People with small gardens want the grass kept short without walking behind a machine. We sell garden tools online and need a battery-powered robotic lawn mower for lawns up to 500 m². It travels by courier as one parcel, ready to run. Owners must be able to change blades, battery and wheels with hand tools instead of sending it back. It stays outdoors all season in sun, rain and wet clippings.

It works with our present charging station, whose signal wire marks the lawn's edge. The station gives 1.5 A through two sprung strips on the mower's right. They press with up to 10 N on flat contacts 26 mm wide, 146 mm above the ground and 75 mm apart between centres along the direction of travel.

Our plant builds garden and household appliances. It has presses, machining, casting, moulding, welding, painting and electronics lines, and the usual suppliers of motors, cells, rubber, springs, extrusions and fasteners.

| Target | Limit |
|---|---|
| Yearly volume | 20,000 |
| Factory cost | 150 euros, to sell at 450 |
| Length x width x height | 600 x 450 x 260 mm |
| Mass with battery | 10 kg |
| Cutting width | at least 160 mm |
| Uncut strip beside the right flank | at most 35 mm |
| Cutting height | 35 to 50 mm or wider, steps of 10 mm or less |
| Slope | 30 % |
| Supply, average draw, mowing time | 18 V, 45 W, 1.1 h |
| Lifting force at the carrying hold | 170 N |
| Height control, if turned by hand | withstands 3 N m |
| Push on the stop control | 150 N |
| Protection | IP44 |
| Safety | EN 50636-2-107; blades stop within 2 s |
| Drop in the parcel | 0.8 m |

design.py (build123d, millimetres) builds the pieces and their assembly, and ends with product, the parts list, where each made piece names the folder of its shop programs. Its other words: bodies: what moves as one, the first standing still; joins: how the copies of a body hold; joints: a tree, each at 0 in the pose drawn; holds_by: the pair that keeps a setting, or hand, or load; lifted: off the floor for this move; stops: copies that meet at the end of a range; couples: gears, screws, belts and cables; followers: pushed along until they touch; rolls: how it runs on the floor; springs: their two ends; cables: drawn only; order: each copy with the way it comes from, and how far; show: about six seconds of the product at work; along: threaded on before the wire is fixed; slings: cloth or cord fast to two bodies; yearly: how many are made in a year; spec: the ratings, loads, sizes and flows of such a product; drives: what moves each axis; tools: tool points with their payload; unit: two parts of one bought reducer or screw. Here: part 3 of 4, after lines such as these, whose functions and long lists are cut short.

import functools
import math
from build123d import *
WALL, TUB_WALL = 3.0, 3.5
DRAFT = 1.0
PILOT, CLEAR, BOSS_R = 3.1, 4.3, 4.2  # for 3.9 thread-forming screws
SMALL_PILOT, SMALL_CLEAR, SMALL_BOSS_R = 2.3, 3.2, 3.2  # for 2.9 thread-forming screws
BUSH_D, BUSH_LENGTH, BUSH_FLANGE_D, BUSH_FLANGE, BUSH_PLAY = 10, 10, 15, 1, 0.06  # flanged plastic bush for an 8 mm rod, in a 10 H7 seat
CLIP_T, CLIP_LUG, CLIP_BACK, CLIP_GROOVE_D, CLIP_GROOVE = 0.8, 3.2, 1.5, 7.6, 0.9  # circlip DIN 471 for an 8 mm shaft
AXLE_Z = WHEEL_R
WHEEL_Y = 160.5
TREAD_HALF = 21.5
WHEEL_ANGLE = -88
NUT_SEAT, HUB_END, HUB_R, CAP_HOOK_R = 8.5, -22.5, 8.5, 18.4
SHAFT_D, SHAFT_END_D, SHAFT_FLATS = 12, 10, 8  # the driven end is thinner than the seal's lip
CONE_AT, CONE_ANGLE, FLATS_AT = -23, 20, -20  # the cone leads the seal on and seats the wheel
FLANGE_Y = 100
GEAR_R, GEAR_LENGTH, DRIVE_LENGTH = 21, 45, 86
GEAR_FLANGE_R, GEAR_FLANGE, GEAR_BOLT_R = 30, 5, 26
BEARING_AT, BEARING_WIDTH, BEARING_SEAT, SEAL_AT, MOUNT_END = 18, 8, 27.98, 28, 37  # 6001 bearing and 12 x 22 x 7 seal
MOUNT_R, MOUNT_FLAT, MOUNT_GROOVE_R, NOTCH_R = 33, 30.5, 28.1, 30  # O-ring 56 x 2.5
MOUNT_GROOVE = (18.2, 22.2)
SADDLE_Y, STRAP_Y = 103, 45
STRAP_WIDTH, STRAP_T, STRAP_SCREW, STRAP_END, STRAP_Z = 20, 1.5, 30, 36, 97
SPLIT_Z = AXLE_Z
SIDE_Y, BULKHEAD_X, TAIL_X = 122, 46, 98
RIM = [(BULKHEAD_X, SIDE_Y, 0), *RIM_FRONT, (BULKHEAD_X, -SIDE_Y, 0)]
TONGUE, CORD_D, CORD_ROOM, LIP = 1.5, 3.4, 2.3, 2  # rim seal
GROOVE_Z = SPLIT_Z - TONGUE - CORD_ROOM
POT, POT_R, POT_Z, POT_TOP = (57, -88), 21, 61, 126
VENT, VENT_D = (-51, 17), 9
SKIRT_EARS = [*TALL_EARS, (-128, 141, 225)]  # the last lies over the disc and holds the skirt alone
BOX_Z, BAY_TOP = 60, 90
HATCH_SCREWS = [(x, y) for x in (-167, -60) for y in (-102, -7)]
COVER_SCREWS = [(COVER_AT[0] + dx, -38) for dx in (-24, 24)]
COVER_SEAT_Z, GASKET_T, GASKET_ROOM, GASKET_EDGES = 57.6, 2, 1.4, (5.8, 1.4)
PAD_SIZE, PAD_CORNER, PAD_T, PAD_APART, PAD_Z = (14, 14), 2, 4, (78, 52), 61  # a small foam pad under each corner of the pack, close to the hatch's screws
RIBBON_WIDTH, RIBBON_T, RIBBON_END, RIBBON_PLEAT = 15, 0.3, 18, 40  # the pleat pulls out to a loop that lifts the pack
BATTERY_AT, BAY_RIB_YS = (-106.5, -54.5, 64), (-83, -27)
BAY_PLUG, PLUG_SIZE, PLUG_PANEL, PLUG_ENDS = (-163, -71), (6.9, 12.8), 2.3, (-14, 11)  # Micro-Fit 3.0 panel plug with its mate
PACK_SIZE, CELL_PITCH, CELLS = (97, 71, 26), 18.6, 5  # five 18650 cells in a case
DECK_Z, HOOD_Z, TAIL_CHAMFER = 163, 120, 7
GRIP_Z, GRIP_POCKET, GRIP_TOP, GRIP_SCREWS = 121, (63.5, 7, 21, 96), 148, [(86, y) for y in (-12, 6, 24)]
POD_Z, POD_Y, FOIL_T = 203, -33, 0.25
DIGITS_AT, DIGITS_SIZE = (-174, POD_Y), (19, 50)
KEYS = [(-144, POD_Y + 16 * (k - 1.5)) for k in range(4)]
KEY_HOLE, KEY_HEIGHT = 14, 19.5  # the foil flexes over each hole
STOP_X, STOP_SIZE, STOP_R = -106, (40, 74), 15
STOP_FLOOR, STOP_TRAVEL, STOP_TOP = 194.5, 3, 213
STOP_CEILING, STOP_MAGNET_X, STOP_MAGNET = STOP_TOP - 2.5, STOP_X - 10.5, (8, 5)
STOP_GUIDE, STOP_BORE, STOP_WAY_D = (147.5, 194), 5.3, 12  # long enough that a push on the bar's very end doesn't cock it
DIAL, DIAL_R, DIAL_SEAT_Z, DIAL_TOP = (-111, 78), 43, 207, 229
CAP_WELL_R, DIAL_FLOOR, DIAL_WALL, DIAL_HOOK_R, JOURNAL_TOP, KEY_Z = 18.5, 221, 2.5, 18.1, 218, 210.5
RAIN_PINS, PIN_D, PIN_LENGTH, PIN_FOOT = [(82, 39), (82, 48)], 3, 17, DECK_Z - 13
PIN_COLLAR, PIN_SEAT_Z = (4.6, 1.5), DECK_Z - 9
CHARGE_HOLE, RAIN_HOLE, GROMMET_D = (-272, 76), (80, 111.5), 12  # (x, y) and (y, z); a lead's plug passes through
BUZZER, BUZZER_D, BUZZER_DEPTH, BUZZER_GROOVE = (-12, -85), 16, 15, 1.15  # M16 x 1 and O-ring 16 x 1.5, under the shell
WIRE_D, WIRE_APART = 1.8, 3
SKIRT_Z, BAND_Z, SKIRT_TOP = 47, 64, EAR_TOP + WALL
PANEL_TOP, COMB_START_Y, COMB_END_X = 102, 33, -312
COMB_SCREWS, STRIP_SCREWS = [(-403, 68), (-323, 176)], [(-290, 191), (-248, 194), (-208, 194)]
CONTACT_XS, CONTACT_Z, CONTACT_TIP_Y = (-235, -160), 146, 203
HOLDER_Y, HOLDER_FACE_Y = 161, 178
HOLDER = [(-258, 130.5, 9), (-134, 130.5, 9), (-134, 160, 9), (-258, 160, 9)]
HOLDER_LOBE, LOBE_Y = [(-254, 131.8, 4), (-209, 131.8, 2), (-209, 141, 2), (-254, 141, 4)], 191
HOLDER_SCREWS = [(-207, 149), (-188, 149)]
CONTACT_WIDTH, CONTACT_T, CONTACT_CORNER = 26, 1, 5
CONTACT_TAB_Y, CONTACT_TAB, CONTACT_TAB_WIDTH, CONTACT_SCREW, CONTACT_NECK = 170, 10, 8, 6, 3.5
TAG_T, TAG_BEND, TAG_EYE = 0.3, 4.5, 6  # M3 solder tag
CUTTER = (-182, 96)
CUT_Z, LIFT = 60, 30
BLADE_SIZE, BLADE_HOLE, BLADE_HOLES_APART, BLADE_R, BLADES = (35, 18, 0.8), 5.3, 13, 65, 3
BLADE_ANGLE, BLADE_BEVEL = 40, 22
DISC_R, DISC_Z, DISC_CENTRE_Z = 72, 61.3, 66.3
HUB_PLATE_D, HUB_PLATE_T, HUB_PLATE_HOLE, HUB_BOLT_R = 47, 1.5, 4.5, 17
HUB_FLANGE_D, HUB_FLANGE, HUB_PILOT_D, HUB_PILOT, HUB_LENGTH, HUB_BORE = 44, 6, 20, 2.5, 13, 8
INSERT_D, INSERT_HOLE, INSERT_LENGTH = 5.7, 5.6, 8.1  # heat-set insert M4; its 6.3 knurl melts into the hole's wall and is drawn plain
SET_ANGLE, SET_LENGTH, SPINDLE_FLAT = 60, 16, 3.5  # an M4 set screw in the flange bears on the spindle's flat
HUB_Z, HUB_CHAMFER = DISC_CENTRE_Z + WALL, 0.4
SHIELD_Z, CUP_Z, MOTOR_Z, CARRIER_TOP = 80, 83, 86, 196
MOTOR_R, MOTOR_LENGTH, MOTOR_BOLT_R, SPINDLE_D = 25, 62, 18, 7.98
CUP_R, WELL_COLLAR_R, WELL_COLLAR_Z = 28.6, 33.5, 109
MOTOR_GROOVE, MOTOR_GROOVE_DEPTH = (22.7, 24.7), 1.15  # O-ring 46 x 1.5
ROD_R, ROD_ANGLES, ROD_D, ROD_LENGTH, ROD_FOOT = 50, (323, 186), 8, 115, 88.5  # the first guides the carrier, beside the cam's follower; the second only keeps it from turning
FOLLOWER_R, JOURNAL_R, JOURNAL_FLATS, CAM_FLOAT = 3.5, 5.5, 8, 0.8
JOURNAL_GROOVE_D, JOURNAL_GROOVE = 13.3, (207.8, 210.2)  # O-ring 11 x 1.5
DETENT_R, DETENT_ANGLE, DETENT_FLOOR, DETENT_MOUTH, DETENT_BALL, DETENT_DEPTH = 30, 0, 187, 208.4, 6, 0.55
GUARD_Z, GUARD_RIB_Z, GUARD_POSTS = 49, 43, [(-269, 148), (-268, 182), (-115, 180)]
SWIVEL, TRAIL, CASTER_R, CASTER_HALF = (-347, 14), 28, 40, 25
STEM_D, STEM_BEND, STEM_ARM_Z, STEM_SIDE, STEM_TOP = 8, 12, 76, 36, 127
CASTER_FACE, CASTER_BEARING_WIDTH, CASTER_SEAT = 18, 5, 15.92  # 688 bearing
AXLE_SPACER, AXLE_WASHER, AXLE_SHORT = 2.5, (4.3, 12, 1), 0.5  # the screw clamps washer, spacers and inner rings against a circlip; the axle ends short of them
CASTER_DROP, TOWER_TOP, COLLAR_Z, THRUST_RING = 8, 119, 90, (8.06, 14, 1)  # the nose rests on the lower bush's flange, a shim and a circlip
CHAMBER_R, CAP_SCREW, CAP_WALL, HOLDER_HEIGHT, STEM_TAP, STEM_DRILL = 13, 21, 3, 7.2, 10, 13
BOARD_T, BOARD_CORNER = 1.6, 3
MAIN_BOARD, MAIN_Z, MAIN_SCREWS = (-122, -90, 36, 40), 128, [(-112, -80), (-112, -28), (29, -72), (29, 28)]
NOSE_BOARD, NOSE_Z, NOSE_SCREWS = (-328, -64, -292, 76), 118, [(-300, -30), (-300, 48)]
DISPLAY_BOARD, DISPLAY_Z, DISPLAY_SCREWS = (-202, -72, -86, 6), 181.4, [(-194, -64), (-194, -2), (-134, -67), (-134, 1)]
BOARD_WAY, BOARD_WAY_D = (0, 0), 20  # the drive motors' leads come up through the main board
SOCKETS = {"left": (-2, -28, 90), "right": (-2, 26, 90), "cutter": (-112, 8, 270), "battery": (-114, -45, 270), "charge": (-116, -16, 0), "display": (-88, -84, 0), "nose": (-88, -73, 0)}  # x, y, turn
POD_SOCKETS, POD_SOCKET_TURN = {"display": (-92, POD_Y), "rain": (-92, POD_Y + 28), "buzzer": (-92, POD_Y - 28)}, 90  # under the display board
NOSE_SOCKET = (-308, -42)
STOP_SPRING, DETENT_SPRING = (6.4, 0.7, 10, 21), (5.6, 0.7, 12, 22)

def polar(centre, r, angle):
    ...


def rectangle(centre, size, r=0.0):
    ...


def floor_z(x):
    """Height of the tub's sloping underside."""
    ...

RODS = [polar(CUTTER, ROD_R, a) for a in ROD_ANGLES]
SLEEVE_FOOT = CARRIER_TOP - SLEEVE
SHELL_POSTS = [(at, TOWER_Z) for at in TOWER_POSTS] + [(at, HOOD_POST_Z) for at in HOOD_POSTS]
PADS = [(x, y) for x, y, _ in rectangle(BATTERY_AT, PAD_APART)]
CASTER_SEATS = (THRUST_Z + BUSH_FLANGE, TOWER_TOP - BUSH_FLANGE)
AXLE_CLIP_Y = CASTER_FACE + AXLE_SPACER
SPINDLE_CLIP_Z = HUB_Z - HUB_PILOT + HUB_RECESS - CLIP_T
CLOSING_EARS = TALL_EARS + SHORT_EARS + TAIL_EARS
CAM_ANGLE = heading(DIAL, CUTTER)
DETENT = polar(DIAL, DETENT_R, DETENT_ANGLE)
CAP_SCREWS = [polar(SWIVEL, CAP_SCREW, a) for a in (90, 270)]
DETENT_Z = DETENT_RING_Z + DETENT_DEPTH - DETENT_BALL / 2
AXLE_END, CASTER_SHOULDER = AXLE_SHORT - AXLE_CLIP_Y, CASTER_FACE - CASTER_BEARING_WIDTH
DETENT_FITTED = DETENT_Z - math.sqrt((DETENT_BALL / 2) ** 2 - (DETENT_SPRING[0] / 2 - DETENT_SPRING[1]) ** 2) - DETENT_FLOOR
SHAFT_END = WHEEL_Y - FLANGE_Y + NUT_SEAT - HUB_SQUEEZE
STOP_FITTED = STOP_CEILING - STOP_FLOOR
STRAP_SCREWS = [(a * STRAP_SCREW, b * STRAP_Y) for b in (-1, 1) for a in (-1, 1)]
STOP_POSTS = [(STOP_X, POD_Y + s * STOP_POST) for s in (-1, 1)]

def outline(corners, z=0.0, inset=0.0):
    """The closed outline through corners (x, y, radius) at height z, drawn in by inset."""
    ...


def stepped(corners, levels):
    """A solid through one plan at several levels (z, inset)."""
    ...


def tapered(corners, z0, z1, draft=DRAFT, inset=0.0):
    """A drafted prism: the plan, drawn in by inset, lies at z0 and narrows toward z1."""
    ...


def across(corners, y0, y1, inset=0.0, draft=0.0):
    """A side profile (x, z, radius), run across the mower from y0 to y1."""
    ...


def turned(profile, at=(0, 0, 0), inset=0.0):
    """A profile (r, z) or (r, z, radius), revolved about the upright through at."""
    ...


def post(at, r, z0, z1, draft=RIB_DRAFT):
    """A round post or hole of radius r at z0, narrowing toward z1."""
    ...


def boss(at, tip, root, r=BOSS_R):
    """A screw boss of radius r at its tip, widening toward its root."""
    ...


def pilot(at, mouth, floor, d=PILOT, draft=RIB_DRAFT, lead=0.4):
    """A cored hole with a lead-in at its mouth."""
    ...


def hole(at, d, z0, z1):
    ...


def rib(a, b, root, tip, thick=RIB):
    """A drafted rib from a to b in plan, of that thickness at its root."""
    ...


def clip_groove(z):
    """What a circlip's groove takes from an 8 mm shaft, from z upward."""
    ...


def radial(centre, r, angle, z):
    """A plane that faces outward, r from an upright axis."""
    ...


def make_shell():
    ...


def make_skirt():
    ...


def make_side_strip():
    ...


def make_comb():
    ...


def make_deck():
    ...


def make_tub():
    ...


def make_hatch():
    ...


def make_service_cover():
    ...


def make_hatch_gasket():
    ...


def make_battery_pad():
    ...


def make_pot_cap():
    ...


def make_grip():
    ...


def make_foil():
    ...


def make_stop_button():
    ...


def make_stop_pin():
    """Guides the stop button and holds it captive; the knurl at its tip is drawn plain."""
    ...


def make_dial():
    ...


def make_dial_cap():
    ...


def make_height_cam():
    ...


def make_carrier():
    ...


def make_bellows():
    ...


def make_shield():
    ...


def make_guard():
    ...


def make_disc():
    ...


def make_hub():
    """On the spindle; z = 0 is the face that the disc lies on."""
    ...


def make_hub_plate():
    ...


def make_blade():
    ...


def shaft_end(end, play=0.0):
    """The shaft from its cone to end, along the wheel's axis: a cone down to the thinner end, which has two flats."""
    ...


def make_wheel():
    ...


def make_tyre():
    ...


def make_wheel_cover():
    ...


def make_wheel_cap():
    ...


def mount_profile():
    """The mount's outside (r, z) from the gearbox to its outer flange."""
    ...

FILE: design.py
def make_motor_mount():
    g0, g1 = MOUNT_GROOVE
    with BuildPart() as mount:
        add(turned([(0, 0), *mount_profile(), (MOUNT_R + 1.3, MOUNT_END), (0, MOUNT_END)]))
        add([tapered(rectangle((0, side * (MOUNT_FLAT + 5)), (60, 10)), 0.5, 6, 0) for side in (-1, 1)], mode=Mode.SUBTRACT)
        with BuildPart(mode=Mode.SUBTRACT):
            add(turned([(16.8, -1), (27.6, -1), (27.4, g0 - 3), (25.2, g0 - 3), (25, g1), (17.1, g1)]))
            with PolarLocations(0, 4, 45):
                add([boss((GEAR_BOLT_R, 0), -2, g1 + 1, 3.9), rib((15, 0), (GEAR_BOLT_R, 0), g1 + 1, 2)], mode=Mode.SUBTRACT)
        with BuildPart(mode=Mode.SUBTRACT):
            add(turned([(17, g1 + WALL), (MOUNT_R - 1.5, g1 + WALL), (MOUNT_R - 1.3, MOUNT_END + 1), (14, MOUNT_END + 1), (14.2, SEAL_AT + 1), (16.9, SEAL_AT + 1)]))
            with PolarLocations(0, 8, 22.5):
                add(rib((12, 0), (MOUNT_R, 0), g1, MOUNT_END - 1), mode=Mode.SUBTRACT)
        add([pilot((0, 0), 0, BEARING_AT, 28.6), hole((0, 0), BEARING_SEAT, 1, BEARING_AT + BEARING_WIDTH), hole((0, 0), 20, BEARING_AT, MOUNT_END), pilot((0, 0), MOUNT_END, SEAL_AT, 22.05, lead=0.8)], mode=Mode.SUBTRACT)
        with PolarLocations(0, 4, 45):
            add(pilot((GEAR_BOLT_R, 0), 0, g0 - 4), mode=Mode.SUBTRACT)
    return mount.part


def make_motor_strap():
    """A saddle strap round the motor's case; the origin lies on the motor's axis."""
    foot, out = STRAP_Z - AXLE_Z, GEAR_R + STRAP_T
    with BuildPart() as strap:
        with BuildSketch(Plane.XZ):
            add(Face(outline([(GEAR_R, 0, 0), (GEAR_R, foot, 2 * STRAP_T), (STRAP_END, foot, 0), (STRAP_END, foot + STRAP_T, 0), (out, foot + STRAP_T, STRAP_T), (out, 0, 0)])))
            mirror(about=Plane.YZ)
            add((Circle(out, mode=Mode.PRIVATE) - Circle(GEAR_R, mode=Mode.PRIVATE)) & Rectangle(2 * STRAP_END, out, align=(Align.CENTER, Align.MIN), mode=Mode.PRIVATE))
        extrude(amount=STRAP_WIDTH / 2, both=True)
        with GridLocations(2 * STRAP_SCREW, 0, 2, 1):
            Hole(CLEAR / 2)
    return strap.part


# Caster


def caster_arc(t):
    """The barrel's outline (r, z) from its crown to its side, at depth t."""
    return [(CASTER_R - t, 0), (CASTER_R - t - 0.3, 5, 20), (CASTER_R - 4 - t, CASTER_HALF - 5 - 0.6 * t, 16 - t), (20, CASTER_HALF - t, 12)]


def make_caster_shell():
    face, shoulder, r = CASTER_FACE, CASTER_SHOULDER, CASTER_SEAT / 2
    with BuildPart() as room:
        add(turned([(10.2, -1), (CASTER_R - WALL, -1), *caster_arc(WALL)[1:], (13.2, CASTER_HALF - WALL), (13, face - 1.5), (10.4, face - 1.5)]))
        add([rib(polar((0, 0), 9, a), polar((0, 0), CASTER_R, a), CASTER_HALF, -2, 2.2) for a in range(0, 360, 60)], mode=Mode.SUBTRACT)
    with BuildPart() as shell:
        add(turned([(6.8, 0), *caster_arc(0), (11, CASTER_HALF), (10.8, face + 1), (r + 0.5, face + 1), (r, face + 0.4), (r, shoulder), (6.6, shoulder)]))
        add(room.part, mode=Mode.SUBTRACT)
        for angle in (0, 180):
            add(post(polar((0, 0), 8.6, angle), 0.9, 0.5, -1.5))
            add(post(polar((0, 0), 8.6, angle + 90), 1, -0.5, 2, 0), mode=Mode.SUBTRACT)
    return shell.part


def stem_corners():
    """The stem's centre line, from its top to the axle's end."""
    return [Vector(0, 0, STEM_TOP), Vector(0, 0, STEM_ARM_Z), Vector(0, STEM_SIDE, STEM_ARM_Z), Vector(TRAIL, STEM_SIDE, CASTER_R), Vector(TRAIL, AXLE_END, CASTER_R)]


def make_caster_stem():
    with BuildPart() as stem:
        with BuildLine() as path:
            FilletPolyline(*stem_corners(), radius=STEM_BEND)
        with BuildSketch(Plane.XY.offset(STEM_TOP)):
            Circle(STEM_D / 2)
        sweep(path=path.line)
        with Locations(Plane.XY.offset(STEM_TOP), Plane((TRAIL, AXLE_END, CASTER_R), z_dir=(0, -1, 0))):
            Hole(2, STEM_TAP)
            Hole(1.65, STEM_DRILL)
        add([clip_groove(COLLAR_Z), along_y(clip_groove(AXLE_CLIP_Y + CLIP_T - CLIP_GROOVE), TRAIL, CASTER_R)], mode=Mode.SUBTRACT)
    return stem.part


def make_magnet_holder():
    with BuildPart() as holder:
        add(turned([(2.25, 0), (11.2, 0), (11.1, 5), (10.1, 5), (10.05, 2), (4.97, 2), (4.91, HOLDER_HEIGHT - 0.4), (4.6, HOLDER_HEIGHT), (2.35, HOLDER_HEIGHT)]))
    return holder.part


def make_caster_cap():
    ceiling = STEM_TOP + HOLDER_HEIGHT + 3.1 + 1.5 - TOWER_TOP  # clear of the stem's screw
    with BuildPart() as cap:
        with BuildSketch():
            SlotCenterToCenter(2 * CAP_SCREW, 11, rotation=90)
            Circle(CHAMBER_R + 3.5)
        extrude(amount=CAP_WALL, taper=DRAFT)
        add(post((0, 0), CHAMBER_R + 2.7, 2, ceiling + CAP_WALL, DRAFT))
        add([pilot((0, 0), 0, 0.5, 2 * CHAMBER_R - 1), post((0, 0), CHAMBER_R - 0.3, 0, ceiling, DRAFT)], mode=Mode.SUBTRACT)
        add([boss((0, side * CAP_SCREW), 0, CAP_WALL, SMALL_CLEAR / 2) for side in (-1, 1)], mode=Mode.SUBTRACT)
    return cap.part


# Charging contacts


def holder_body(t):
    """The red holder, with a nose for each contact."""
    base = across(HOLDER, HOLDER_Y - t, HOLDER_FACE_Y - t, t, 3)
    noses = [Plane.XZ * stepped(rectangle((x, CONTACT_Z), (40, 23), 11), [(-HOLDER_FACE_Y + 1 + t, t), (-186 + 0.4 * t, t + 0.6), (-193 + t, 0.6 * t + 5.5)]) for x in CONTACT_XS]
    lobe = Plane.XZ * Solid.make_loft([outline([(min(x, rear), z, r) for x, z, r in HOLDER_LOBE], -y, inset + t) for rear, y, inset in ((0, HOLDER_FACE_Y - 1 - t, 0), (-223, LOBE_Y - t, 0.7))], ruled=True)
    return base.fuse(*noses, lobe)


def along_y(feature, x, z):
    """A feature built along z about the origin, laid along y at (x, z)."""
    return Pos(x, 0, z) * Rot(-90, 0, 0) * feature


def make_contact_holder():
    with BuildPart() as room:
        add(holder_body(2.4))
        add([along_y(boss((0, 0), HOLDER_Y, HOLDER_FACE_Y), x, z) for x, z in HOLDER_SCREWS], mode=Mode.SUBTRACT)
        add([along_y(boss((0, 0), CONTACT_TAB_Y + CONTACT_T, 193, 2.9), x, CONTACT_Z - CONTACT_SCREW) for x in CONTACT_XS], mode=Mode.SUBTRACT)
    with BuildPart() as holder:
        add(holder_body(0))
        add(room.part, mode=Mode.SUBTRACT)
        add([along_y(pilot((0, 0), HOLDER_Y, HOLDER_FACE_Y - 2), x, z) for x, z in HOLDER_SCREWS], mode=Mode.SUBTRACT)
        add([along_y(pilot((0, 0), CONTACT_TAB_Y + CONTACT_T, 185, SMALL_PILOT), x, CONTACT_Z - CONTACT_SCREW) for x in CONTACT_XS], mode=Mode.SUBTRACT)
        add([across(rectangle((x, CONTACT_Z + CONTACT_T / 2), (CONTACT_WIDTH + 0.4, CONTACT_T + 0.3)), 184, 195) for x in CONTACT_XS], mode=Mode.SUBTRACT)
    return holder.part


def make_contact():
    """A flat tongue with a tab bent down at its root; the origin lies under the tongue, in the tab's back."""
    reach, bend = CONTACT_TIP_Y - CONTACT_TAB_Y, 2 * CONTACT_T
    with BuildPart() as contact:
        with BuildSketch():
            add(Face(outline([(-CONTACT_WIDTH / 2, CONTACT_NECK, 1), (CONTACT_WIDTH / 2, CONTACT_NECK, 1), (CONTACT_WIDTH / 2, reach, CONTACT_CORNER), (-CONTACT_WIDTH / 2, reach, CONTACT_CORNER)])))
        extrude(amount=CONTACT_T)
        with BuildSketch(Plane.YZ):
            add(Face(outline([(0, -CONTACT_TAB, 0), (CONTACT_T, -CONTACT_TAB, 0), (CONTACT_T, 0, CONTACT_T), (CONTACT_NECK + 1, 0, 0), (CONTACT_NECK + 1, CONTACT_T, 0), (0, CONTACT_T, bend)])))
        extrude(amount=CONTACT_TAB_WIDTH / 2, both=True)
        add(along_y(hole((0, 0), SMALL_CLEAR, -1, 2), 0, -CONTACT_SCREW), mode=Mode.SUBTRACT)
    return contact.part


# Boards, bare


def bare_board(box, holes, d, ways=(), way_d=0):
    x0, y0, x1, y1 = box
    with BuildPart() as board:
        with BuildSketch():
            with Locations(((x0 + x1) / 2, (y0 + y1) / 2)):
                RectangleRounded(x1 - x0, y1 - y0, BOARD_CORNER)
            with Locations(holes):
                Circle(d / 2, mode=Mode.SUBTRACT)
            for at in ways:
                with Locations(at):
                    Circle(way_d / 2, mode=Mode.SUBTRACT)
        extrude(amount=BOARD_T)
    return board.part


def make_main_board():
    return bare_board(MAIN_BOARD, MAIN_SCREWS, CLEAR, [BOARD_WAY], BOARD_WAY_D)


def make_nose_board():
    return bare_board(NOSE_BOARD, NOSE_SCREWS, CLEAR)


def make_display_board():
    return bare_board(DISPLAY_BOARD, DISPLAY_SCREWS, SMALL_CLEAR, STOP_POSTS, STOP_WAY_D)


# Bought parts, drawn to their sizes


def round_part(*profile):
    with BuildPart() as part:
        with BuildSketch(Plane.XZ):
            Polygon(*profile, align=None)
        revolve(axis=Axis.Z)
    return part.part


def ring(bore, outside, width):
    return round_part((bore / 2, 0), (outside / 2, 0), (outside / 2, width), (bore / 2, width))


def pin(d, length):
    return round_part((0, 0), (d / 2 - 0.3, 0), (d / 2, 0.3), (d / 2, length - 0.3), (d / 2 - 0.3, length), (0, length))


def screw(d, length, head_d, head, tip, shoulder=(0, 0)):
    """A pan or button head screw with a cross recess; tip is the length of its point."""
    neck = [(d / 2, -shoulder[1]), (shoulder[0] / 2, -shoulder[1]), (shoulder[0] / 2, 0)] if shoulder[1] else [(d / 2, 0)]
    with BuildPart() as part:
        with BuildSketch(Plane.XZ):
            Polygon((0, -length), (max(d / 2 - tip, d / 10), -length), (d / 2, tip - length), *neck, (head_d / 2, 0), (head_d / 2, 0.5 * head), (0.32 * head_d, head), (0, head), align=None)
        revolve(axis=Axis.Z)
        with BuildSketch(Plane.XY.offset(head)):
            Rectangle(0.5 * head_d, 0.12 * head_d)
            Rectangle(0.12 * head_d, 0.5 * head_d)
        extrude(amount=-0.6 * head, mode=Mode.SUBTRACT)
    return part.part


def tapping(d, length):
    return screw(d, length, 1.9 * d, 0.83 * d, 0.8 * d)


def nut(d, flats, thick, collar=0):
    """A hexagon nut; collar is the height of a lock nut's nylon ring."""
    with BuildPart() as part:
        with BuildSketch():
            RegularPolygon(flats / 2, 6, major_radius=False)
        extrude(amount=thick)
        Cylinder(flats / 2 - 0.5, thick + collar, align=(Align.CENTER, Align.CENTER, Align.MIN))
        Hole(d / 2)
    return part.part


def make_gear_motor():
    """The case: brushless motor, ring gear of the three planetary stages, flange and nose."""
    back = -DRIVE_LENGTH
    with BuildPart() as case:
        with BuildSketch(Plane.XZ):
            Polygon((0, back), (GEAR_R - 1, back), (GEAR_R, back + 1), (GEAR_R, -GEAR_LENGTH - 1), (GEAR_R - 0.6, -GEAR_LENGTH), (GEAR_R, 1 - GEAR_LENGTH), (GEAR_R, -GEAR_FLANGE),
                    (GEAR_FLANGE_R, -GEAR_FLANGE), (GEAR_FLANGE_R, 0), (13.95, 0), (13.95, BEARING_AT), (11.5, BEARING_AT), (11.5, BEARING_AT - 1), (6.03, BEARING_AT - 1), (6.03, -6),
                    (17.5, -6), (17.5, 3 - GEAR_LENGTH), (2.53, 3 - GEAR_LENGTH), (2.53, -GEAR_LENGTH - 4), (10.5, -GEAR_LENGTH - 4), (10.5, back + 8), (2.53, back + 8), (2.53, back + 2), (0, back + 2), align=None)
        revolve(axis=Axis.Z)
        with PolarLocations(GEAR_BOLT_R, 4, 45):
            Cylinder(CLEAR / 2, 3 * GEAR_FLANGE, mode=Mode.SUBTRACT)
    return case.part


def make_drive_rotor():
    back = -DRIVE_LENGTH
    return round_part((0, back + 2.1), (2.5, back + 2.1), (2.5, back + 8.1), (10, back + 8.1), (10, -GEAR_LENGTH - 4.1), (2.5, -GEAR_LENGTH - 4.1), (2.5, 3.5 - GEAR_LENGTH), (4, 3.5 - GEAR_LENGTH), (4, 11 - GEAR_LENGTH), (0, 11 - GEAR_LENGTH))


def make_gear_output():
    """The planet carriers with the wheel's shaft: two flats drive the wheel, and an M8 end takes its nut."""
    middle, r = WHEEL_Y - FLANGE_Y, (SHAFT_D - 0.02) / 2  # slides into the 6001 bearing, with retaining compound on its seat
    with BuildPart() as output:
        add(turned([(4.5, 3.5 - GEAR_LENGTH), (17, 3.5 - GEAR_LENGTH), (17, -6.05), (r, -6.05), (r, middle + CONE_AT), (0, middle + CONE_AT), (0, 11.5 - GEAR_LENGTH), (4.5, 11.5 - GEAR_LENGTH)]))
        add([Pos(0, 0, middle) * shaft_end(SHAFT_END - middle), turned([(0, SHAFT_END), (4, SHAFT_END), (4, SHAFT_END + 12), (3.4, SHAFT_END + 12.6), (0, SHAFT_END + 12.6)])])
    return output.part


def make_cutter_motor():
    with BuildPart() as motor:
        with BuildSketch(Plane.XZ):
            Polygon((4.03, -2), (10, -2), (10, 0), (MOTOR_R, 0), (MOTOR_R, MOTOR_LENGTH - 2), (MOTOR_R - 2, MOTOR_LENGTH), (0, MOTOR_LENGTH), (0, MOTOR_LENGTH - 2), (4.03, MOTOR_LENGTH - 2),
                    (4.03, MOTOR_LENGTH - 11), (13, MOTOR_LENGTH - 11), (13, 10), (4.03, 10), align=None)
        revolve(axis=Axis.Z)
        with PolarLocations(MOTOR_BOLT_R, 6):
            Cylinder(2, 9, align=(Align.CENTER, Align.CENTER, Align.MIN), mode=Mode.SUBTRACT)
    return motor.part


def make_cutter_rotor():
    r, end = SPINDLE_D / 2, HUB_Z - HUB_PILOT - MOTOR_Z
    with BuildPart() as rotor:
        add(round_part((0, end), (r - 0.5, end), (r, end + 0.5), (r, 10.05), (12.5, 10.05), (12.5, MOTOR_LENGTH - 11.05), (r, MOTOR_LENGTH - 11.05), (r, MOTOR_LENGTH - 2.1), (0, MOTOR_LENGTH - 2.1)))
        with Locations(radial((0, 0), SPINDLE_FLAT + 1, SET_ANGLE, HUB_Z + HUB_FLANGE / 2 - MOTOR_Z)):
            Box(5, SPINDLE_D, 2, mode=Mode.SUBTRACT)
        add(clip_groove(SPINDLE_CLIP_Z - MOTOR_Z), mode=Mode.SUBTRACT)
    return rotor.part


def make_circlip():
    inner, gap, lug = CLIP_GROOVE_D / 2, 1.8, 2.4
    with BuildPart() as clip:
        with BuildSketch():
            with Locations((0, 0.2 * CLIP_BACK)):
                Circle(inner + 0.8 * CLIP_BACK)
            with Locations((0, -inner)):
                Rectangle(gap + 2 * lug, 2 * CLIP_LUG)
            Circle(inner + CLIP_LUG, mode=Mode.INTERSECT)
            Circle(inner, mode=Mode.SUBTRACT)
            Rectangle(gap, 4 * CLIP_LUG, align=(Align.CENTER, Align.MAX), mode=Mode.SUBTRACT)
            with Locations((0, -inner - CLIP_LUG / 2)), GridLocations(gap + lug, 0, 2, 1):
                Circle(0.6, mode=Mode.SUBTRACT)
        extrude(amount=CLIP_T)
    return clip.part


def make_bush():
    """The flange lies under z = 0. It is sold a little over size, and its bore closes to the running fit as it is pressed in."""
    bore, r, end = (ROD_D + BUSH_PLAY) / 2, BUSH_D / 2 + 0.02, BUSH_LENGTH - BUSH_FLANGE
    return round_part((bore + 0.4, -BUSH_FLANGE), (BUSH_FLANGE_D / 2, -BUSH_FLANGE), (BUSH_FLANGE_D / 2, 0), (r, 0), (r, end - 0.8), (r - 0.4, end), (bore, end), (bore, 0.4 - BUSH_FLANGE))


def make_rain_pin():
    """The collar lies under z = 0, over the crimp."""
    r, (collar_d, collar), foot = PIN_D / 2, PIN_COLLAR, PIN_FOOT - PIN_SEAT_Z
    tip = foot + PIN_LENGTH
    return round_part((0, foot), (r, foot), (r, -collar), (collar_d / 2, -collar), (collar_d / 2, 0), (r, 0), (r, tip - 0.4), (r - 0.4, tip), (0, tip))


def make_ribbon():
    """Its ends stick to the pack's sides, and its slack lies in a pleat under the pack."""
    t, side, fold = RIBBON_T, PACK_SIZE[1] / 2, RIBBON_PLEAT / 2
    layers = [-t / 2 - k * (t + 0.15) for k in range(3)]
    line = [(-side - t / 2, RIBBON_END), (-side - t / 2, layers[0]), (fold, layers[0]), (fold, layers[1]), (-fold, layers[1]), (-fold, layers[2]), (side + t / 2, layers[2]), (side + t / 2, RIBBON_END)]
    with BuildPart() as ribbon:
        with BuildSketch(Plane.YZ):
            for (y0, z0), (y1, z1) in zip(line, line[1:]):
                with Locations(((y0 + y1) / 2, (z0 + z1) / 2)):
                    Rectangle(abs(y1 - y0) + t, abs(z1 - z0) + t)
        extrude(amount=RIBBON_WIDTH / 2, both=True)
    return ribbon.part


def make_set_screw():
    with BuildPart() as grub:
        add(round_part((0, -SET_LENGTH), (1.25, -SET_LENGTH), (2, 0.75 - SET_LENGTH), (2, 0), (0, 0)))
        with BuildSketch():
            RegularPolygon(1, 6, major_radius=False)
        extrude(amount=-2.5, mode=Mode.SUBTRACT)
    return grub.part


def make_shaft_seal():
    return round_part((10.6, 0), (11, 0.7), (11, 6.3), (10.6, 7), (9.6, 7), (9.6, 2), (8.1, 2), (8.1, 6.6), (7.6, 6.6), (5.8, 5), (7.4, 2), (7.4, 1.3), (5.9, 0.7), (5.9, 0.3), (7.5, 0))


def o_ring(bore, d):
    with BuildPart() as part:
        Torus((bore + d) / 2, d / 2)
    return part.part


def cord(front):
    """The rim's sealing cord, from one mount's O-ring round the nose or the bulkhead to the other's."""
    line = outline([(x, y, r or 2.5 + WALL / 2) for x, y, r in RIM], GROOVE_Z + CORD_ROOM / 2, WALL / 2)
    with BuildPart() as seal:
        start = line.edges().sort_by(Axis.X)[-1]
        with BuildSketch(Plane(start @ 0.5, z_dir=start % 0.5)):
            Circle(CORD_D / 2)
        sweep(path=line)
        split(bisect_by=Plane.YZ.offset(-NOTCH_R if front else NOTCH_R), keep=Keep.BOTTOM if front else Keep.TOP)
    return seal.part


def make_battery():
    """Five cells side by side under their protection board; the case is fluted between the cells."""
    with BuildPart() as pack:
        Box(*PACK_SIZE, align=(Align.CENTER, Align.CENTER, Align.MIN))
        fillet(pack.edges().filter_by(Axis.Z), 6.5)
        with BuildSketch(Plane.XZ):
            with GridLocations(CELL_PITCH, 0, CELLS - 1, 1):
                RegularPolygon(3, 4)
        extrude(amount=PACK_SIZE[1] / 2 - 5, both=True, mode=Mode.SUBTRACT)
    return pack.part


def socket(length, width, height):
    """A keyed header with its latched plug."""
    with BuildPart() as part:
        Box(length, width, 0.6 * height, align=(Align.CENTER, Align.CENTER, Align.MIN))
        Box(length - 1.6, width - 1.2, height, align=(Align.CENTER, Align.CENTER, Align.MIN))
        with Locations((0, width / 2, 0.65 * height)):
            Box(3, 2.4, 0.6 * height)
    return part.part


def make_bay_plug():
    """The panel plug with the pack's plug in it: lugs lie under the ceiling, and two ears spring out over it."""
    (width, length), (low, high) = PLUG_SIZE, PLUG_ENDS
    with BuildPart() as plug:
        with Locations((0, 0, (low + high) / 2)):
            Box(width, length, high - low)
        with Locations((0, 0, -0.6)):
            Box(4, length + 4, 1.2)
        with Locations((width / 2, 0, low / 2)):
            Box(4, 3, 8)
        with BuildSketch(Plane.YZ):
            Polygon((-length / 2 - 0.6, PLUG_PANEL), (length / 2 + 0.6, PLUG_PANEL), (length / 2, high - 1), (-length / 2, high - 1), align=None)
        extrude(amount=2, both=True)
    return plug.part


def make_buzzer():
    """The flange lies on z = 0, with the O-ring's groove under it and the sealed diaphragm in its face."""
    r = BUZZER_D / 2
    return round_part((0, -BUZZER_DEPTH), (r - 0.5, -BUZZER_DEPTH), (r, 0.5 - BUZZER_DEPTH), (r, BUZZER_GROOVE), (r + 2, BUZZER_GROOVE), (r + 2, 0), (r + 3, 0), (r + 3, 2.5), (r + 2, 3.5), (r - 2, 3.5), (r - 2, 2), (0, 2))


def make_solder_tag():
    with BuildPart() as tag:
        with BuildSketch():
            Circle(2.75)
            Rectangle(TAG_BEND, 3, align=(Align.MIN, Align.CENTER))
            Circle(SMALL_CLEAR / 2, mode=Mode.SUBTRACT)
        extrude(amount=TAG_T)
        with BuildSketch(Plane.YZ.offset(TAG_BEND)):
            Rectangle(3, TAG_EYE, align=(Align.CENTER, Align.MIN))
            with Locations((0, TAG_EYE)):
                Circle(1.5)
                Circle(0.7, mode=Mode.SUBTRACT)
        extrude(amount=TAG_T / 2, both=True)
    return tag.part

def make_digits():
    height = POD_Z - FOIL_T - 0.2 - DISPLAY_Z - BOARD_T
    with BuildPart() as display:
        with Locations((0, 0, height - 4)):
            Box(*DIGITS_SIZE, 8)
        with GridLocations(15.2, 0, 2, 1):
            Box(2.5, 15.2, height - 8, align=(Align.CENTER, Align.CENTER, Align.MIN))
        with BuildSketch(Plane.XY.offset(height)):
            with GridLocations(0, 12.7, 1, 4):
                with GridLocations(6.4, 0, 3, 1):
                    Rectangle(1.2, 5)
                with GridLocations(6.4, 7, 2, 2):
                    Rectangle(5, 1.2)
        extrude(amount=-0.3, mode=Mode.SUBTRACT)
    return display.part


def make_key():
    with BuildPart() as key:
        Box(6, 6, 3.6, align=(Align.CENTER, Align.CENTER, Align.MIN))
        Cylinder(1.75, KEY_HEIGHT, align=(Align.CENTER, Align.CENTER, Align.MIN))
    return key.part


def make_grommet():
    """It is tight in its hole and on both wires."""
    r = GROMMET_D / 2 + 0.45
    with BuildPart() as grommet:
        add(round_part((0, -1.5), (r + 1, -1.5), (r + 1, 0), (r, 0), (r, WALL + 0.4), (r + 0.4, WALL + 0.4), (r - 0.8, WALL + 2), (0, WALL + 2)))
        with GridLocations(0, WIRE_APART, 1, 2):
            Hole(WIRE_D / 2 - 0.1)
    return grommet.part


def make_vent():
    r = VENT_D / 2 + 0.2
    return round_part((0, -2.5), (5.5, -2.5), (6.5, -1.5), (6.5, -0.6), (r, -0.6), (r, TUB_WALL + 0.5), (r + 0.5, TUB_WALL + 0.5), (r - 0.6, 6.5), (3, 6.5), (3, -1), (0, -1))


def tie(r):
    """A cable tie, closed round that radius."""
    with BuildPart() as strap:
        add(ring(2 * r, 2 * r + 2.4, 3.6))
        with Locations((r + 2.6, 0, 1.1)):
            Box(4.4, 6, 5)
    return strap.part


def make_detent_spring():
    return ring(DETENT_SPRING[0] - 2 * DETENT_SPRING[1], DETENT_SPRING[0], DETENT_FITTED)


def make_stop_spring():
    return ring(STOP_SPRING[0] - 2 * STOP_SPRING[1], STOP_SPRING[0], STOP_FITTED)


def make_detent_ball():
    with BuildPart() as ball:
        Sphere(DETENT_BALL / 2)
    return ball.part


# Places


def down(at, z):
    """A screw driven downward, its head on z."""
    return Location((at[0], at[1], z))


def up(at, z):
    """A screw driven upward, its head under z."""
    return Location((at[0], at[1], z), (180, 0, 0))


def drive(side, z=0.0, angle=0.0):
    """On a drive's axis, z out from the gearbox's flange; the left side is -1."""
    return Plane((0, side * (FLANGE_Y + z), AXLE_Z), x_dir=(math.cos(math.radians(angle)), 0, math.sin(math.radians(angle))), z_dir=(0, side, 0)).location


def on_wheel(side, z=0.0):
    return drive(side, WHEEL_Y - FLANGE_Y + z, WHEEL_ANGLE)


def on_caster(side, z=0.0):
    return Plane((SWIVEL[0] + TRAIL, SWIVEL[1] + side * z, CASTER_R), x_dir=(1, 0, 0) if side > 0 else (0, 0, 1), z_dir=(0, side, 0)).location


def on_main_board(name):
    x, y, turn = SOCKETS[name]
    return Location((x, y, MAIN_TOP), (0, 0, turn))


def under_display_board(name):
    return Location((*POD_SOCKETS[name], DISPLAY_Z), (180, 0, POD_SOCKET_TURN))


SIDES = (-1, 1)
BLADE_ANGLES = [BLADE_ANGLE + k * 360 / BLADES for k in range(BLADES)]
BLADE_PIVOTS = [polar(CUTTER, BLADE_R, a) for a in BLADE_ANGLES]
HUB_SCREWS = [polar(CUTTER, HUB_BOLT_R, a) for a in BLADE_ANGLES]
MAIN_TOP, NOSE_TOP, DISPLAY_TOP = (z + BOARD_T for z in (MAIN_Z, NOSE_Z, DISPLAY_Z))

if __name__ == "__main__":
    long_screw, short_screw, small_screw = tapping(3.9, 16), tapping(3.9, 13), tapping(2.9, 9.5)
    boss_screw, cap_screw, cover_screw = tapping(3.9, 9.5), tapping(2.9, 13), tapping(2.2, 6.5)
    button_screw, pan_screw, motor_screw = screw(4, 10, 7.6, 2.2, 0.5), screw(4, 16, 8, 3.1, 0.5), screw(4, 12, 7.6, 2.2, 0.5)
    axle_screw, blade_screw = screw(4, 10, 8, 3.1, 0.5), screw(4, 7.4, 9, 2.4, 0.5, (5.1, 1.4))
    wheel, tyre, wheel_cover, wheel_cap, mount = make_wheel(), make_tyre(), make_wheel_cover(), make_wheel_cap(), make_motor_mount()
    gear_motor, drive_rotor, gear_output, shaft_seal, mount_ring = make_gear_motor(), make_drive_rotor(), make_gear_output(), make_shaft_seal(), o_ring(56, 2.5)
    wheel_inner, wheel_outer, caster_inner, caster_outer = ring(12, 17.1, BEARING_WIDTH), ring(17.9, 28, BEARING_WIDTH), ring(8, 10.6, CASTER_BEARING_WIDTH), ring(11, 16, CASTER_BEARING_WIDTH)
    wheel_washer, wheel_nut, insert = ring(8.4, 16, 1.6), nut(8, 13, 6.8, 2.4), round_part((2, -INSERT_LENGTH), (INSERT_D / 2 - 0.1, -INSERT_LENGTH), (INSERT_D / 2, 1 - INSERT_LENGTH), (INSERT_D / 2, 0), (2, 0))
    blade, contact, caster_shell, key, grommet, strap = make_blade(), make_contact(), make_caster_shell(), make_key(), make_grommet(), make_motor_strap()
    rod, rain_pin, stop_pin, bush, circlip = pin(ROD_D, ROD_LENGTH), make_rain_pin(), make_stop_pin(), make_bush(), make_circlip()
    axle_spacer, battery_pad, solder_tag = ring(8.1, 10.5, AXLE_SPACER), make_battery_pad(), make_solder_tag()
    motor_socket, display_socket, signal_socket, small_socket = socket(15.6, 7.4, 16), socket(32.4, 5.8, 10), socket(22.4, 5.8, 10), socket(7.4, 5.8, 10)
    assembly = Compound(children=[
        Location() * make_tub(),  # Tub-1
        Location() * make_deck(),  # Deck-1
        Location() * make_shell(),  # Shell-1
        Location() * make_skirt(),  # Skirt-1
        Location() * make_comb(),  # Comb-1
        Location() * make_side_strip(),  # Side strip-1
        Location() * cord(True),  # Front cord-1
        Location() * cord(False),  # Rear cord-1
        *[up(ear, SPLIT_Z - 4) * short_screw for ear in CLOSING_EARS],  # Deck screw
        *[down(ear, SKIRT_TOP) * short_screw for ear in SKIRT_EARS],  # Skirt screw
        *[up(at, z - WALL) * short_screw for at, z in SHELL_POSTS],  # Shell screw
        *[up(at, PANEL_TOP - WALL) * short_screw for at in COMB_SCREWS + STRIP_SCREWS],  # Trim screw
        Location() * make_grip(),  # Grip-1
        *[up(at, GRIP_Z) * short_screw for at in GRIP_SCREWS],  # Grip screw
        Location((*POT, POT_Z)) * make_pot_cap(),  # Pot cap-1
        Location((*VENT, floor_z(VENT[0]))) * make_vent(),  # Vent-1
        Location() * make_hatch(),  # Hatch-1
        Location((0, 0, BOX_Z - GASKET_ROOM)) * make_hatch_gasket(),  # Hatch gasket-1
        *[down(at, PAD_Z) * battery_pad for at in PADS],  # Battery pad
        Location() * make_service_cover(),  # Service cover-1
        *[up(at, COVER_SEAT_Z - 1.8) * cover_screw for at in COVER_SCREWS],  # Cover screw
        *[up(at, BOX_Z - WALL - 1) * long_screw for at in HATCH_SCREWS],  # Hatch screw
        Location(BATTERY_AT) * make_battery(),  # Battery-1
        Location(BATTERY_AT) * make_ribbon(),  # Pull ribbon-1
        down(BAY_PLUG, BAY_TOP) * make_bay_plug(),  # Bay plug-1
        *[drive(s) * mount for s in SIDES],  # Motor mount
        *[drive(s) * gear_motor for s in SIDES],  # Gear motor
        *[drive(s) * drive_rotor for s in SIDES],  # Drive rotor
        *[drive(s, 0, WHEEL_ANGLE) * gear_output for s in SIDES],  # Gear output
        *[drive(s, BEARING_AT) * wheel_inner for s in SIDES],  # Wheel bearing inner
        *[drive(s, BEARING_AT) * wheel_outer for s in SIDES],  # Wheel bearing outer
        *[drive(s, SEAL_AT + 7) * Rot(180, 0, 0) * shaft_seal for s in SIDES],  # Shaft seal
        *[drive(s, sum(MOUNT_GROOVE) / 2) * mount_ring for s in SIDES],  # Mount ring
        *[drive(s) * up(polar((0, 0), GEAR_BOLT_R, a), -GEAR_FLANGE) * long_screw for s in SIDES for a in range(45, 360, 90)],  # Gearbox screw
        *[down((0, s * STRAP_Y), AXLE_Z) * strap for s in SIDES],  # Motor strap
        *[down(at, STRAP_Z + STRAP_T) * boss_screw for at in STRAP_SCREWS],  # Strap screw
        *[on_wheel(s) * wheel for s in SIDES],  # Wheel
        *[on_wheel(s) * tyre for s in SIDES],  # Tyre
        *[on_wheel(s) * wheel_cover for s in SIDES],  # Wheel cover
        *[on_wheel(s, NUT_SEAT) * wheel_washer for s in SIDES],  # Wheel washer
        *[on_wheel(s, NUT_SEAT + 1.6) * wheel_nut for s in SIDES],  # Wheel nut
        *[on_wheel(s, TREAD_HALF) * wheel_cap for s in SIDES],  # Wheel cap
        down(SWIVEL, CASTER_SEATS[0]) * bush,  # Caster bush-1
        up(SWIVEL, CASTER_SEATS[1]) * bush,  # Caster bush-2
        down(SWIVEL, 0) * make_caster_stem(),  # Caster stem-1
        down(SWIVEL, COLLAR_Z) * circlip,  # Circlip-1
        down(SWIVEL, COLLAR_Z + CLIP_T) * ring(*THRUST_RING),  # Thrust ring-1
        on_caster(1, AXLE_CLIP_Y) * circlip,  # Circlip-2
        *[on_caster(s) * caster_shell for s in SIDES],  # Caster shell
        *[on_caster(s, CASTER_SHOULDER) * caster_inner for s in SIDES],  # Caster bearing inner
        *[on_caster(s, CASTER_SHOULDER) * caster_outer for s in SIDES],  # Caster bearing outer
        on_caster(1, -CASTER_SHOULDER) * ring(8.1, 10.5, 2 * CASTER_SHOULDER),  # Hub spacer-1
        *[on_caster(s, CASTER_FACE) * axle_spacer for s in SIDES],  # Axle spacer
        on_caster(-1, AXLE_CLIP_Y) * ring(*AXLE_WASHER),  # Axle washer-1
        on_caster(-1, AXLE_CLIP_Y + AXLE_WASHER[2]) * axle_screw,  # Axle screw-1
        down(SWIVEL, STEM_TOP) * make_magnet_holder(),  # Magnet holder-1
        down(SWIVEL, STEM_TOP + 2) * ring(10, 20, 5),  # Lift magnet-1
        down(SWIVEL, STEM_TOP + HOLDER_HEIGHT) * pan_screw,  # Stem screw-1
        down(SWIVEL, TOWER_TOP) * make_caster_cap(),  # Caster cap-1
        *[down(at, TOWER_TOP + CAP_WALL) * cap_screw for at in CAP_SCREWS],  # Cap screw
        *[down(at, ROD_FOOT) * rod for at in RODS],  # Guide rod
        Location((*DIAL, 0), (0, 0, CAM_ANGLE)) * make_height_cam(),  # Height cam-1
        down(DIAL, sum(JOURNAL_GROOVE) / 2) * o_ring(2 * JOURNAL_R, 1.5),  # Journal ring-1
        down(DIAL, 0) * make_dial(),  # Dial-1
        down(DIAL, DIAL_FLOOR) * short_screw,  # Dial screw-1
        down(DIAL, 0) * make_dial_cap(),  # Dial cap-1
        down(DETENT, DETENT_FLOOR) * make_detent_spring(),  # Detent spring-1
        down(DETENT, DETENT_Z) * make_detent_ball(),  # Detent ball-1
        Location() * make_carrier(),  # Carrier-1
        down(RODS[0], SLEEVE_FOOT) * bush,  # Guide bush-1
        up(RODS[0], CARRIER_TOP) * bush,  # Guide bush-2
        down(CUTTER, 0) * make_bellows(),  # Bellows-1
        Location((*CUTTER, WELL_COLLAR_Z - 6.5), (0, 0, 110)) * tie(WELL_COLLAR_R + 1.1),  # Bellows tie-1
        down(CUTTER, MOTOR_Z - MOTOR_GROOVE_DEPTH / 2) * o_ring(46, 1.5),  # Motor ring-1
        down(CUTTER, MOTOR_Z) * make_cutter_motor(),  # Cutter motor-1
        Location((*CUTTER, MOTOR_Z), (0, 0, BLADE_ANGLE)) * make_cutter_rotor(),  # Cutter rotor-1
        *[up(polar(CUTTER, MOTOR_BOLT_R, a), CUP_Z) * button_screw for a in (60, 180, 300)],  # Motor screw
        Location() * make_shield(),  # Shield-1
        *[up(polar(CUTTER, MOTOR_BOLT_R, a), SHIELD_Z) * motor_screw for a in (0, 120, 240)],  # Shield screw
        Location() * make_guard(),  # Guard-1
        *[up(at, SHIELD_Z - 2.3) * short_screw for at in GUARD_POSTS],  # Guard screw
        Location((*CUTTER, HUB_Z), (0, 0, BLADE_ANGLE)) * make_hub(),  # Hub-1
        down(CUTTER, SPINDLE_CLIP_Z) * circlip,  # Circlip-3
        radial(CUTTER, SPINDLE_FLAT + SET_LENGTH, BLADE_ANGLE + SET_ANGLE, HUB_Z + HUB_FLANGE / 2).location * make_set_screw(),  # Set screw-1
        Location((*CUTTER, 0), (0, 0, BLADE_ANGLE)) * make_disc(),  # Disc-1
        Location((*CUTTER, DISC_CENTRE_Z - HUB_PLATE_T), (0, 0, BLADE_ANGLE)) * make_hub_plate(),  # Hub plate-1
        *[up(at, DISC_CENTRE_Z - HUB_PLATE_T) * button_screw for at in HUB_SCREWS],  # Hub screw
        *[up(at, DISC_Z) * insert for at in BLADE_PIVOTS],  # Blade insert
        *[Location((*polar(CUTTER, BLADE_R + BLADE_HOLES_APART / 2, a), CUT_Z), (0, 0, a)) * blade for a in BLADE_ANGLES],  # Blade
        *[up(at, DISC_Z - 1.4) * blade_screw for at in BLADE_PIVOTS],  # Blade screw
        Location() * make_stop_button(),  # Stop button-1
        down((STOP_X, POD_Y), STOP_FLOOR) * make_stop_spring(),  # Stop spring-1
        down((STOP_MAGNET_X, POD_Y), STOP_FLOOR + STOP_TRAVEL) * pin(*STOP_MAGNET),  # Stop magnet-1
        *[down(at, STOP_GUIDE[0]) * stop_pin for at in STOP_POSTS],  # Stop pin
        Location((0, 0, POD_Z - FOIL_T)) * make_foil(),  # Key foil-1
        Location((0, 0, DISPLAY_Z)) * make_display_board(),  # Display board-1
        down(DIGITS_AT, DISPLAY_TOP) * make_digits(),  # Digits-1
        *[down(at, DISPLAY_TOP) * key for at in KEYS],  # Key
        *[up(at, DISPLAY_Z) * small_screw for at in DISPLAY_SCREWS],  # Display screw
        Location((0, 0, MAIN_Z)) * make_main_board(),  # Main board-1
        Location((0, 0, NOSE_Z)) * make_nose_board(),  # Nose board-1
        *[down(at, MAIN_TOP) * short_screw for at in MAIN_SCREWS],  # Board screw
        *[down(at, NOSE_TOP) * short_screw for at in NOSE_SCREWS],  # Board screw
        *[on_main_board(name) * motor_socket for name in ("left", "right", "cutter")],  # Motor socket
        on_main_board("battery") * socket(12.6, 7.4, 16),  # Battery socket-1
        on_main_board("charge") * socket(6.6, 7.4, 16),  # Charge socket-1
        *[under_display_board(name) * small_socket for name in ("rain", "buzzer")],  # Small socket
        *[place("display") * display_socket for place in (on_main_board, under_display_board)],  # Display socket
        on_main_board("nose") * signal_socket,  # Signal socket-1
        down(NOSE_SOCKET, NOSE_TOP) * signal_socket,  # Signal socket-2
        down(BUZZER, DECK_Z) * make_buzzer(),  # Buzzer-1
        down(BUZZER, DECK_Z + BUZZER_GROOVE / 2) * o_ring(BUZZER_D, 1.5),  # Buzzer ring-1
        up(BUZZER, DECK_Z - WALL) * nut(BUZZER_D, 19, 2.5),  # Buzzer nut-1
        Location() * make_contact_holder(),  # Contact holder-1
        *[Location((x, CONTACT_TAB_Y, CONTACT_Z)) * contact for x in CONTACT_XS],  # Contact
        *[Location((x, CONTACT_TAB_Y, CONTACT_Z - CONTACT_SCREW), (90, 0, 90)) * solder_tag for x in CONTACT_XS],  # Solder tag
        *[Location((x, CONTACT_TAB_Y - TAG_T, CONTACT_Z - CONTACT_SCREW), (90, 0, 0)) * small_screw for x in CONTACT_XS],  # Contact screw
        *[Location((x, HOLDER_Y - WALL - 0.4, z), (90, 0, 0)) * short_screw for x, z in HOLDER_SCREWS],  # Holder screw
        *[down(at, PIN_SEAT_Z) * rain_pin for at in RAIN_PINS],  # Rain pin
        Location((*CHARGE_HOLE, DECK_Z + 0.2), (180, 0, 90)) * grommet,  # Grommet-1
        Location((BULKHEAD_X + 0.2, *RAIN_HOLE), (0, -90, 0)) * grommet,  # Grommet-2
    ])


def copies(name, *numbers):
    return [f"{name}-{n}" for n in numbers or (1,)]


def every(name, count):
    return copies(name, *range(1, count + 1))


def made(folder, material, finish, **more):
    return {"folder": folder, "material": material, "finish": finish, **more}


def bought(name, material, finish, grams, **more):
    return {"bought": name, "material": material, "finish": finish, "grams": grams, **more}


def stainless(name):
    return {"bought": name, "material": "stainless steel 304", "finish": "stainless steel"}


def tapped(start, end, d=4, pitch=0.7, male=False):
    return {"male": male, "d": d, "pitch": pitch, "from": list(start), "to": list(end)}


def put(names, way=None, travel=40, **more):
    return {"put": names, **({"from": way, "travel": travel} if way else {}), **more}


def lead(d, *through, finish="black rubber"):
    """A cable through points (place, direction) on the chassis, or (place, direction, body)."""
    return {"d": d, "finish": finish, "through": [[body[0] if body else "chassis", list(at), list(way)] for at, way, *body in through]}


ABOVE, BELOW, AHEAD, BEHIND, LEFT, RIGHT = [0, 0, 1], [0, 0, -1], [-1, 0, 0], [1, 0, 0], [0, -1, 0], [0, 1, 0]
DARK, BLACK, RED, WHITE = "#333335 plastic", "#222224 plastic", "#cf1238 plastic", "#f2f2f2 plastic"
GEAR_MOTOR = "brushless planetary gearbox motor 42 mm, 18 V 15 W, 130:1, 30 rpm, 2.5 N m, Hall sensors"
CUTTER_MOTOR = "brushless motor 50 mm, 18 V 60 W, 2800 rpm, 0.2 N m, sealed bearings, Hall sensors"
BUSH = bought("dry-running plastic bush with a 15 flange, 10 long, for an 8 h9 shaft; bore 8 E10 when pressed into 10 H7", "filled pa6 with solid lubricant", "dark grey plastic", 0.55)
CASTER_BEARING = "sealed ball bearing 688-2RS, 8 x 16 x 5, stainless"
NAMES = {1: "left", 2: "right"}
MAIN_HEADERS = [*every("Motor socket", 3), "Display socket-1", "Signal socket-1", "Battery socket-1", "Charge socket-1"]
POD_HEADERS = ["Display socket-2", *every("Small socket", 2)]
WIRE_SIDES = [side * WIRE_APART / 2 for side in SIDES]


def drive_steps(n):
    out, inward = (LEFT, RIGHT) if n == 1 else (RIGHT, LEFT)
    steps = [put(copies("Motor mount", n)), put([f"Wheel bearing outer-{n}", f"Wheel bearing inner-{n}"], inward),
             put(copies("Mount ring", n), in_place="opened"), put([f"Gear motor-{n}", f"Drive rotor-{n}", f"Gear output-{n}"], inward, 100),
             put(copies("Gearbox screw", *range(4 * n - 3, 4 * n + 1)), inward, 100), put(copies("Shaft seal", n), out, 70)]
    return [{"group": f"{NAMES[n]} drive", "steps": steps}, put([f"@{NAMES[n]} drive"], ABOVE, 90)]


def wheel_steps(n):
    out, inward = (LEFT, RIGHT) if n == 1 else (RIGHT, LEFT)
    steps = [put(copies("Wheel", n)), put(copies("Tyre", n), in_place="poured"), put(copies("Wheel cover", n), inward)]
    return [{"group": f"{NAMES[n]} wheel", "steps": steps}, put([f"@{NAMES[n]} wheel"], out, 90), *(put(copies(name, n), out) for name in ("Wheel washer", "Wheel nut", "Wheel cap"))]


def plug_top(name, height=16):
    return (*SOCKETS[name][:2], MAIN_TOP + height)


def pod_plug(name, side=0.0):
    x, y = POD_SOCKETS[name]
    return x, y + 0.8 * side, DISPLAY_Z - 10


product = {
    "name": "Robotic lawn mower",
    "yearly": 20000,
    "pieces": {
        "Tub": made("tub", "ASA", BLACK),
        "Deck": made("deck", "ASA", DARK),
        "Shell": made("shell", "ASA", WHITE),
        "Skirt": made("skirt", "ASA", DARK),
        "Comb": made("comb", "ASA", RED),
        "Side strip": made("side_strip", "ASA", RED),
        "Grip": made("grip", "ASA", BLACK),
        "Motor strap": made("motor_strap", "galvanised steel DX51D", "zinc steel"),
        "Pot cap": made("pot_cap", "ASA", BLACK),
        "Hatch": made("hatch", "ASA", BLACK),
        "Hatch gasket": made("hatch_gasket", "foam", "black foam"),
        "Battery pad": made("battery_pad", "foam", "grey foam"),
        "Service cover": made("service_cover", "ASA", BLACK),
        "Motor mount": made("motor_mount", "PA6-GF30", BLACK),
        "Wheel": made("wheel", "PP-GF30", BLACK),
        "Tyre": made("tyre", "TPU", "#cf1238 rubber"),
        "Wheel cover": made("wheel_cover", "PP-GF30", BLACK),
        "Wheel cap": made("wheel_cap", "PP", BLACK),
        "Caster stem": made("caster_stem", "stainless steel 304", "stainless steel", threads=[tapped((0, 0, STEM_TOP), (0, 0, STEM_TOP - STEM_TAP)), tapped((TRAIL, AXLE_END, CASTER_R), (TRAIL, AXLE_END + STEM_TAP, CASTER_R))]),
        "Caster shell": made("caster_shell", "PP", BLACK),
        "Magnet holder": made("magnet_holder", "ASA", "white plastic"),
        "Caster cap": made("caster_cap", "acetal (POM)", "white plastic"),
        "Height cam": made("height_cam", "acetal (POM)", "white plastic"),
        "Dial": made("dial", "ASA", DARK),
        "Dial cap": made("dial_cap", "ASA", DARK),
        "Detent spring": made("detent_spring", "stainless steel 304", "stainless steel"),
        "Carrier": made("carrier", "PA6-GF30", BLACK),
        "Bellows": made("bellows", "rubber EPDM", "black rubber"),
        "Shield": made("shield", "PP-GF30", BLACK),
        "Guard": made("guard", "PP", BLACK),
        "Hub": made("hub", "aluminium 6061-T6", "aluminium"),
        "Disc": made("disc", "PA6-GF30", DARK),
        "Hub plate": made("hub_plate", "aluminium 5052-H32", "aluminium"),
        "Blade": made("blade", "stainless steel 420", "stainless steel"),
        "Stop button": made("stop_button", "ASA", RED),
        "Stop pin": made("stop_pin", "stainless steel 304", "stainless steel"),
        "Stop spring": made("stop_spring", "stainless steel 304", "stainless steel"),
        "Key foil": made("key_foil", "PC", "dark grey clear"),
        "Contact holder": made("contact_holder", "ASA", RED),
        "Contact": made("contact", "brass C260", "nickel"),
        "Main board": made("main_board", "FR4", "green"),
        "Nose board": made("nose_board", "FR4", "green"),
        "Display board": made("display_board", "FR4", "green"),
        "Gear motor": bought(GEAR_MOTOR, "steel", "zinc steel", 430),
        "Drive rotor": bought(GEAR_MOTOR, "steel", "blackened steel", 75),
        "Gear output": bought(GEAR_MOTOR, "steel", "steel", 245, threads=[tapped((0, 0, SHAFT_END), (0, 0, SHAFT_END + 12.6), 8, 1.25, True)]),
        "Cutter motor": bought(CUTTER_MOTOR, "steel", "aluminium", 480, threads=[tapped((*polar((0, 0), MOTOR_BOLT_R, a), 0), (*polar((0, 0), MOTOR_BOLT_R, a), 9)) for a in range(0, 360, 60)]),
        "Cutter rotor": bought(CUTTER_MOTOR, "steel", "steel", 165),
        "Battery": bought("lithium-ion pack 5S1P 18650, 18 V 2.9 Ah, cased, with protection board and thermistor", "plastic", "#2a62b0 plastic", 400),
        "Wheel bearing inner": {"bought": "BEARING 6001"},
        "Wheel bearing outer": {"bought": "BEARING 6001"},
        "Caster bearing inner": bought(CASTER_BEARING, "stainless steel 420", "stainless steel", 1.2),
        "Caster bearing outer": bought(CASTER_BEARING, "stainless steel 420", "stainless steel", 2.8),
        "Shaft seal": bought("rotary shaft seal 12 x 22 x 7, type AS, nbr", "rubber", "black rubber", 4.1),
        "Mount ring": {"bought": "ORING 56x2.5"},
        "Motor ring": {"bought": "ORING 46x1.5"},
        "Journal ring": {"bought": "ORING 11x1.5"},
        "Front cord": bought("closed-cell silicone foam seal cord 3.4 mm, cut to 900", "foam", "white foam", 4),
        "Rear cord": bought("closed-cell silicone foam seal cord 3.4 mm, cut to 270", "foam", "white foam", 1),
        "Caster bush": BUSH,
        "Guide bush": BUSH,
        "Circlip": bought("shaft circlip DIN 471 8 x 0.8, groove 7.6 x 0.9, stainless", "stainless spring steel 301", "stainless steel", 0.24, flexible=True),
        "Thrust ring": bought("shim ring 8 x 14 x 1, stainless, DIN 988", "stainless steel 304", "stainless steel", 0.8),
        "Pull ribbon": bought("polyester pull ribbon 15 x 0.3, cut to 190, with adhesive ends", "polyester fabric", "red fabric", 0.7, flexible=True),
        "Guide rod": bought("ground stainless rod 8 h9 x 115", "stainless steel 304", "stainless steel", 46),
        "Hub spacer": bought("stainless spacer tube 8.1 x 10.5 x 26", "stainless steel 304", "stainless steel", 7.2),
        "Axle spacer": bought("stainless spacer tube 8.1 x 10.5 x 2.5", "stainless steel 304", "stainless steel", 0.7),
        "Lift magnet": bought("ring magnet 20 x 10 x 5, magnetised along, neodymium", "neodymium", "nickel", 8.8),
        "Stop magnet": {"bought": "MAGNET 8x5"},
        "Detent ball": stainless("BALL 6"),
        "Rain pin": bought("knurled stainless contact pin 3 x 17 with collar and crimp end", "stainless steel 304", "stainless steel", 1),  # knurl and crimp are drawn plain
        "Solder tag": bought("solder tag M3, tail bent up 90 deg", "brass, tinned", "tinned", 0.1),
        "Bellows tie": bought("boot tie 3.6 wide for 69 across, nylon", "PA6", "black plastic", 1.2, flexible=True),
        "Grommet": bought("rubber sealing grommet for a 12 mm hole, two 1.8 mm wires, 3 mm wall", "rubber", "black rubber", 1.1),
        "Vent": bought("snap-in membrane vent plug 9 mm", "TPE", "black rubber", 0.6),
        "Digits": bought("four-digit red LED display 0.56 inch, common cathode, on risers", "plastic", "#7a1515 plastic", 9),
        "Key": bought("tactile switch 6 x 6 x 19.5, through-hole, 1.6 N", "plastic", "black plastic", 0.5),
        "Motor socket": bought("Micro-Fit 3.0 header with plug, 8 pins, 8.5 A", "PA6", "black plastic", 3),
        "Battery socket": bought("Micro-Fit 3.0 header with plug, 6 pins, 8.5 A", "PA6", "black plastic", 2.5),
        "Bay plug": bought("Micro-Fit 3.0 snap-in panel connector with plug, 6 pins, 8.5 A", "PA6", "black plastic", 2.5),
        "Charge socket": bought("Micro-Fit 3.0 header with plug, 2 pins, 8.5 A", "PA6", "black plastic", 1),
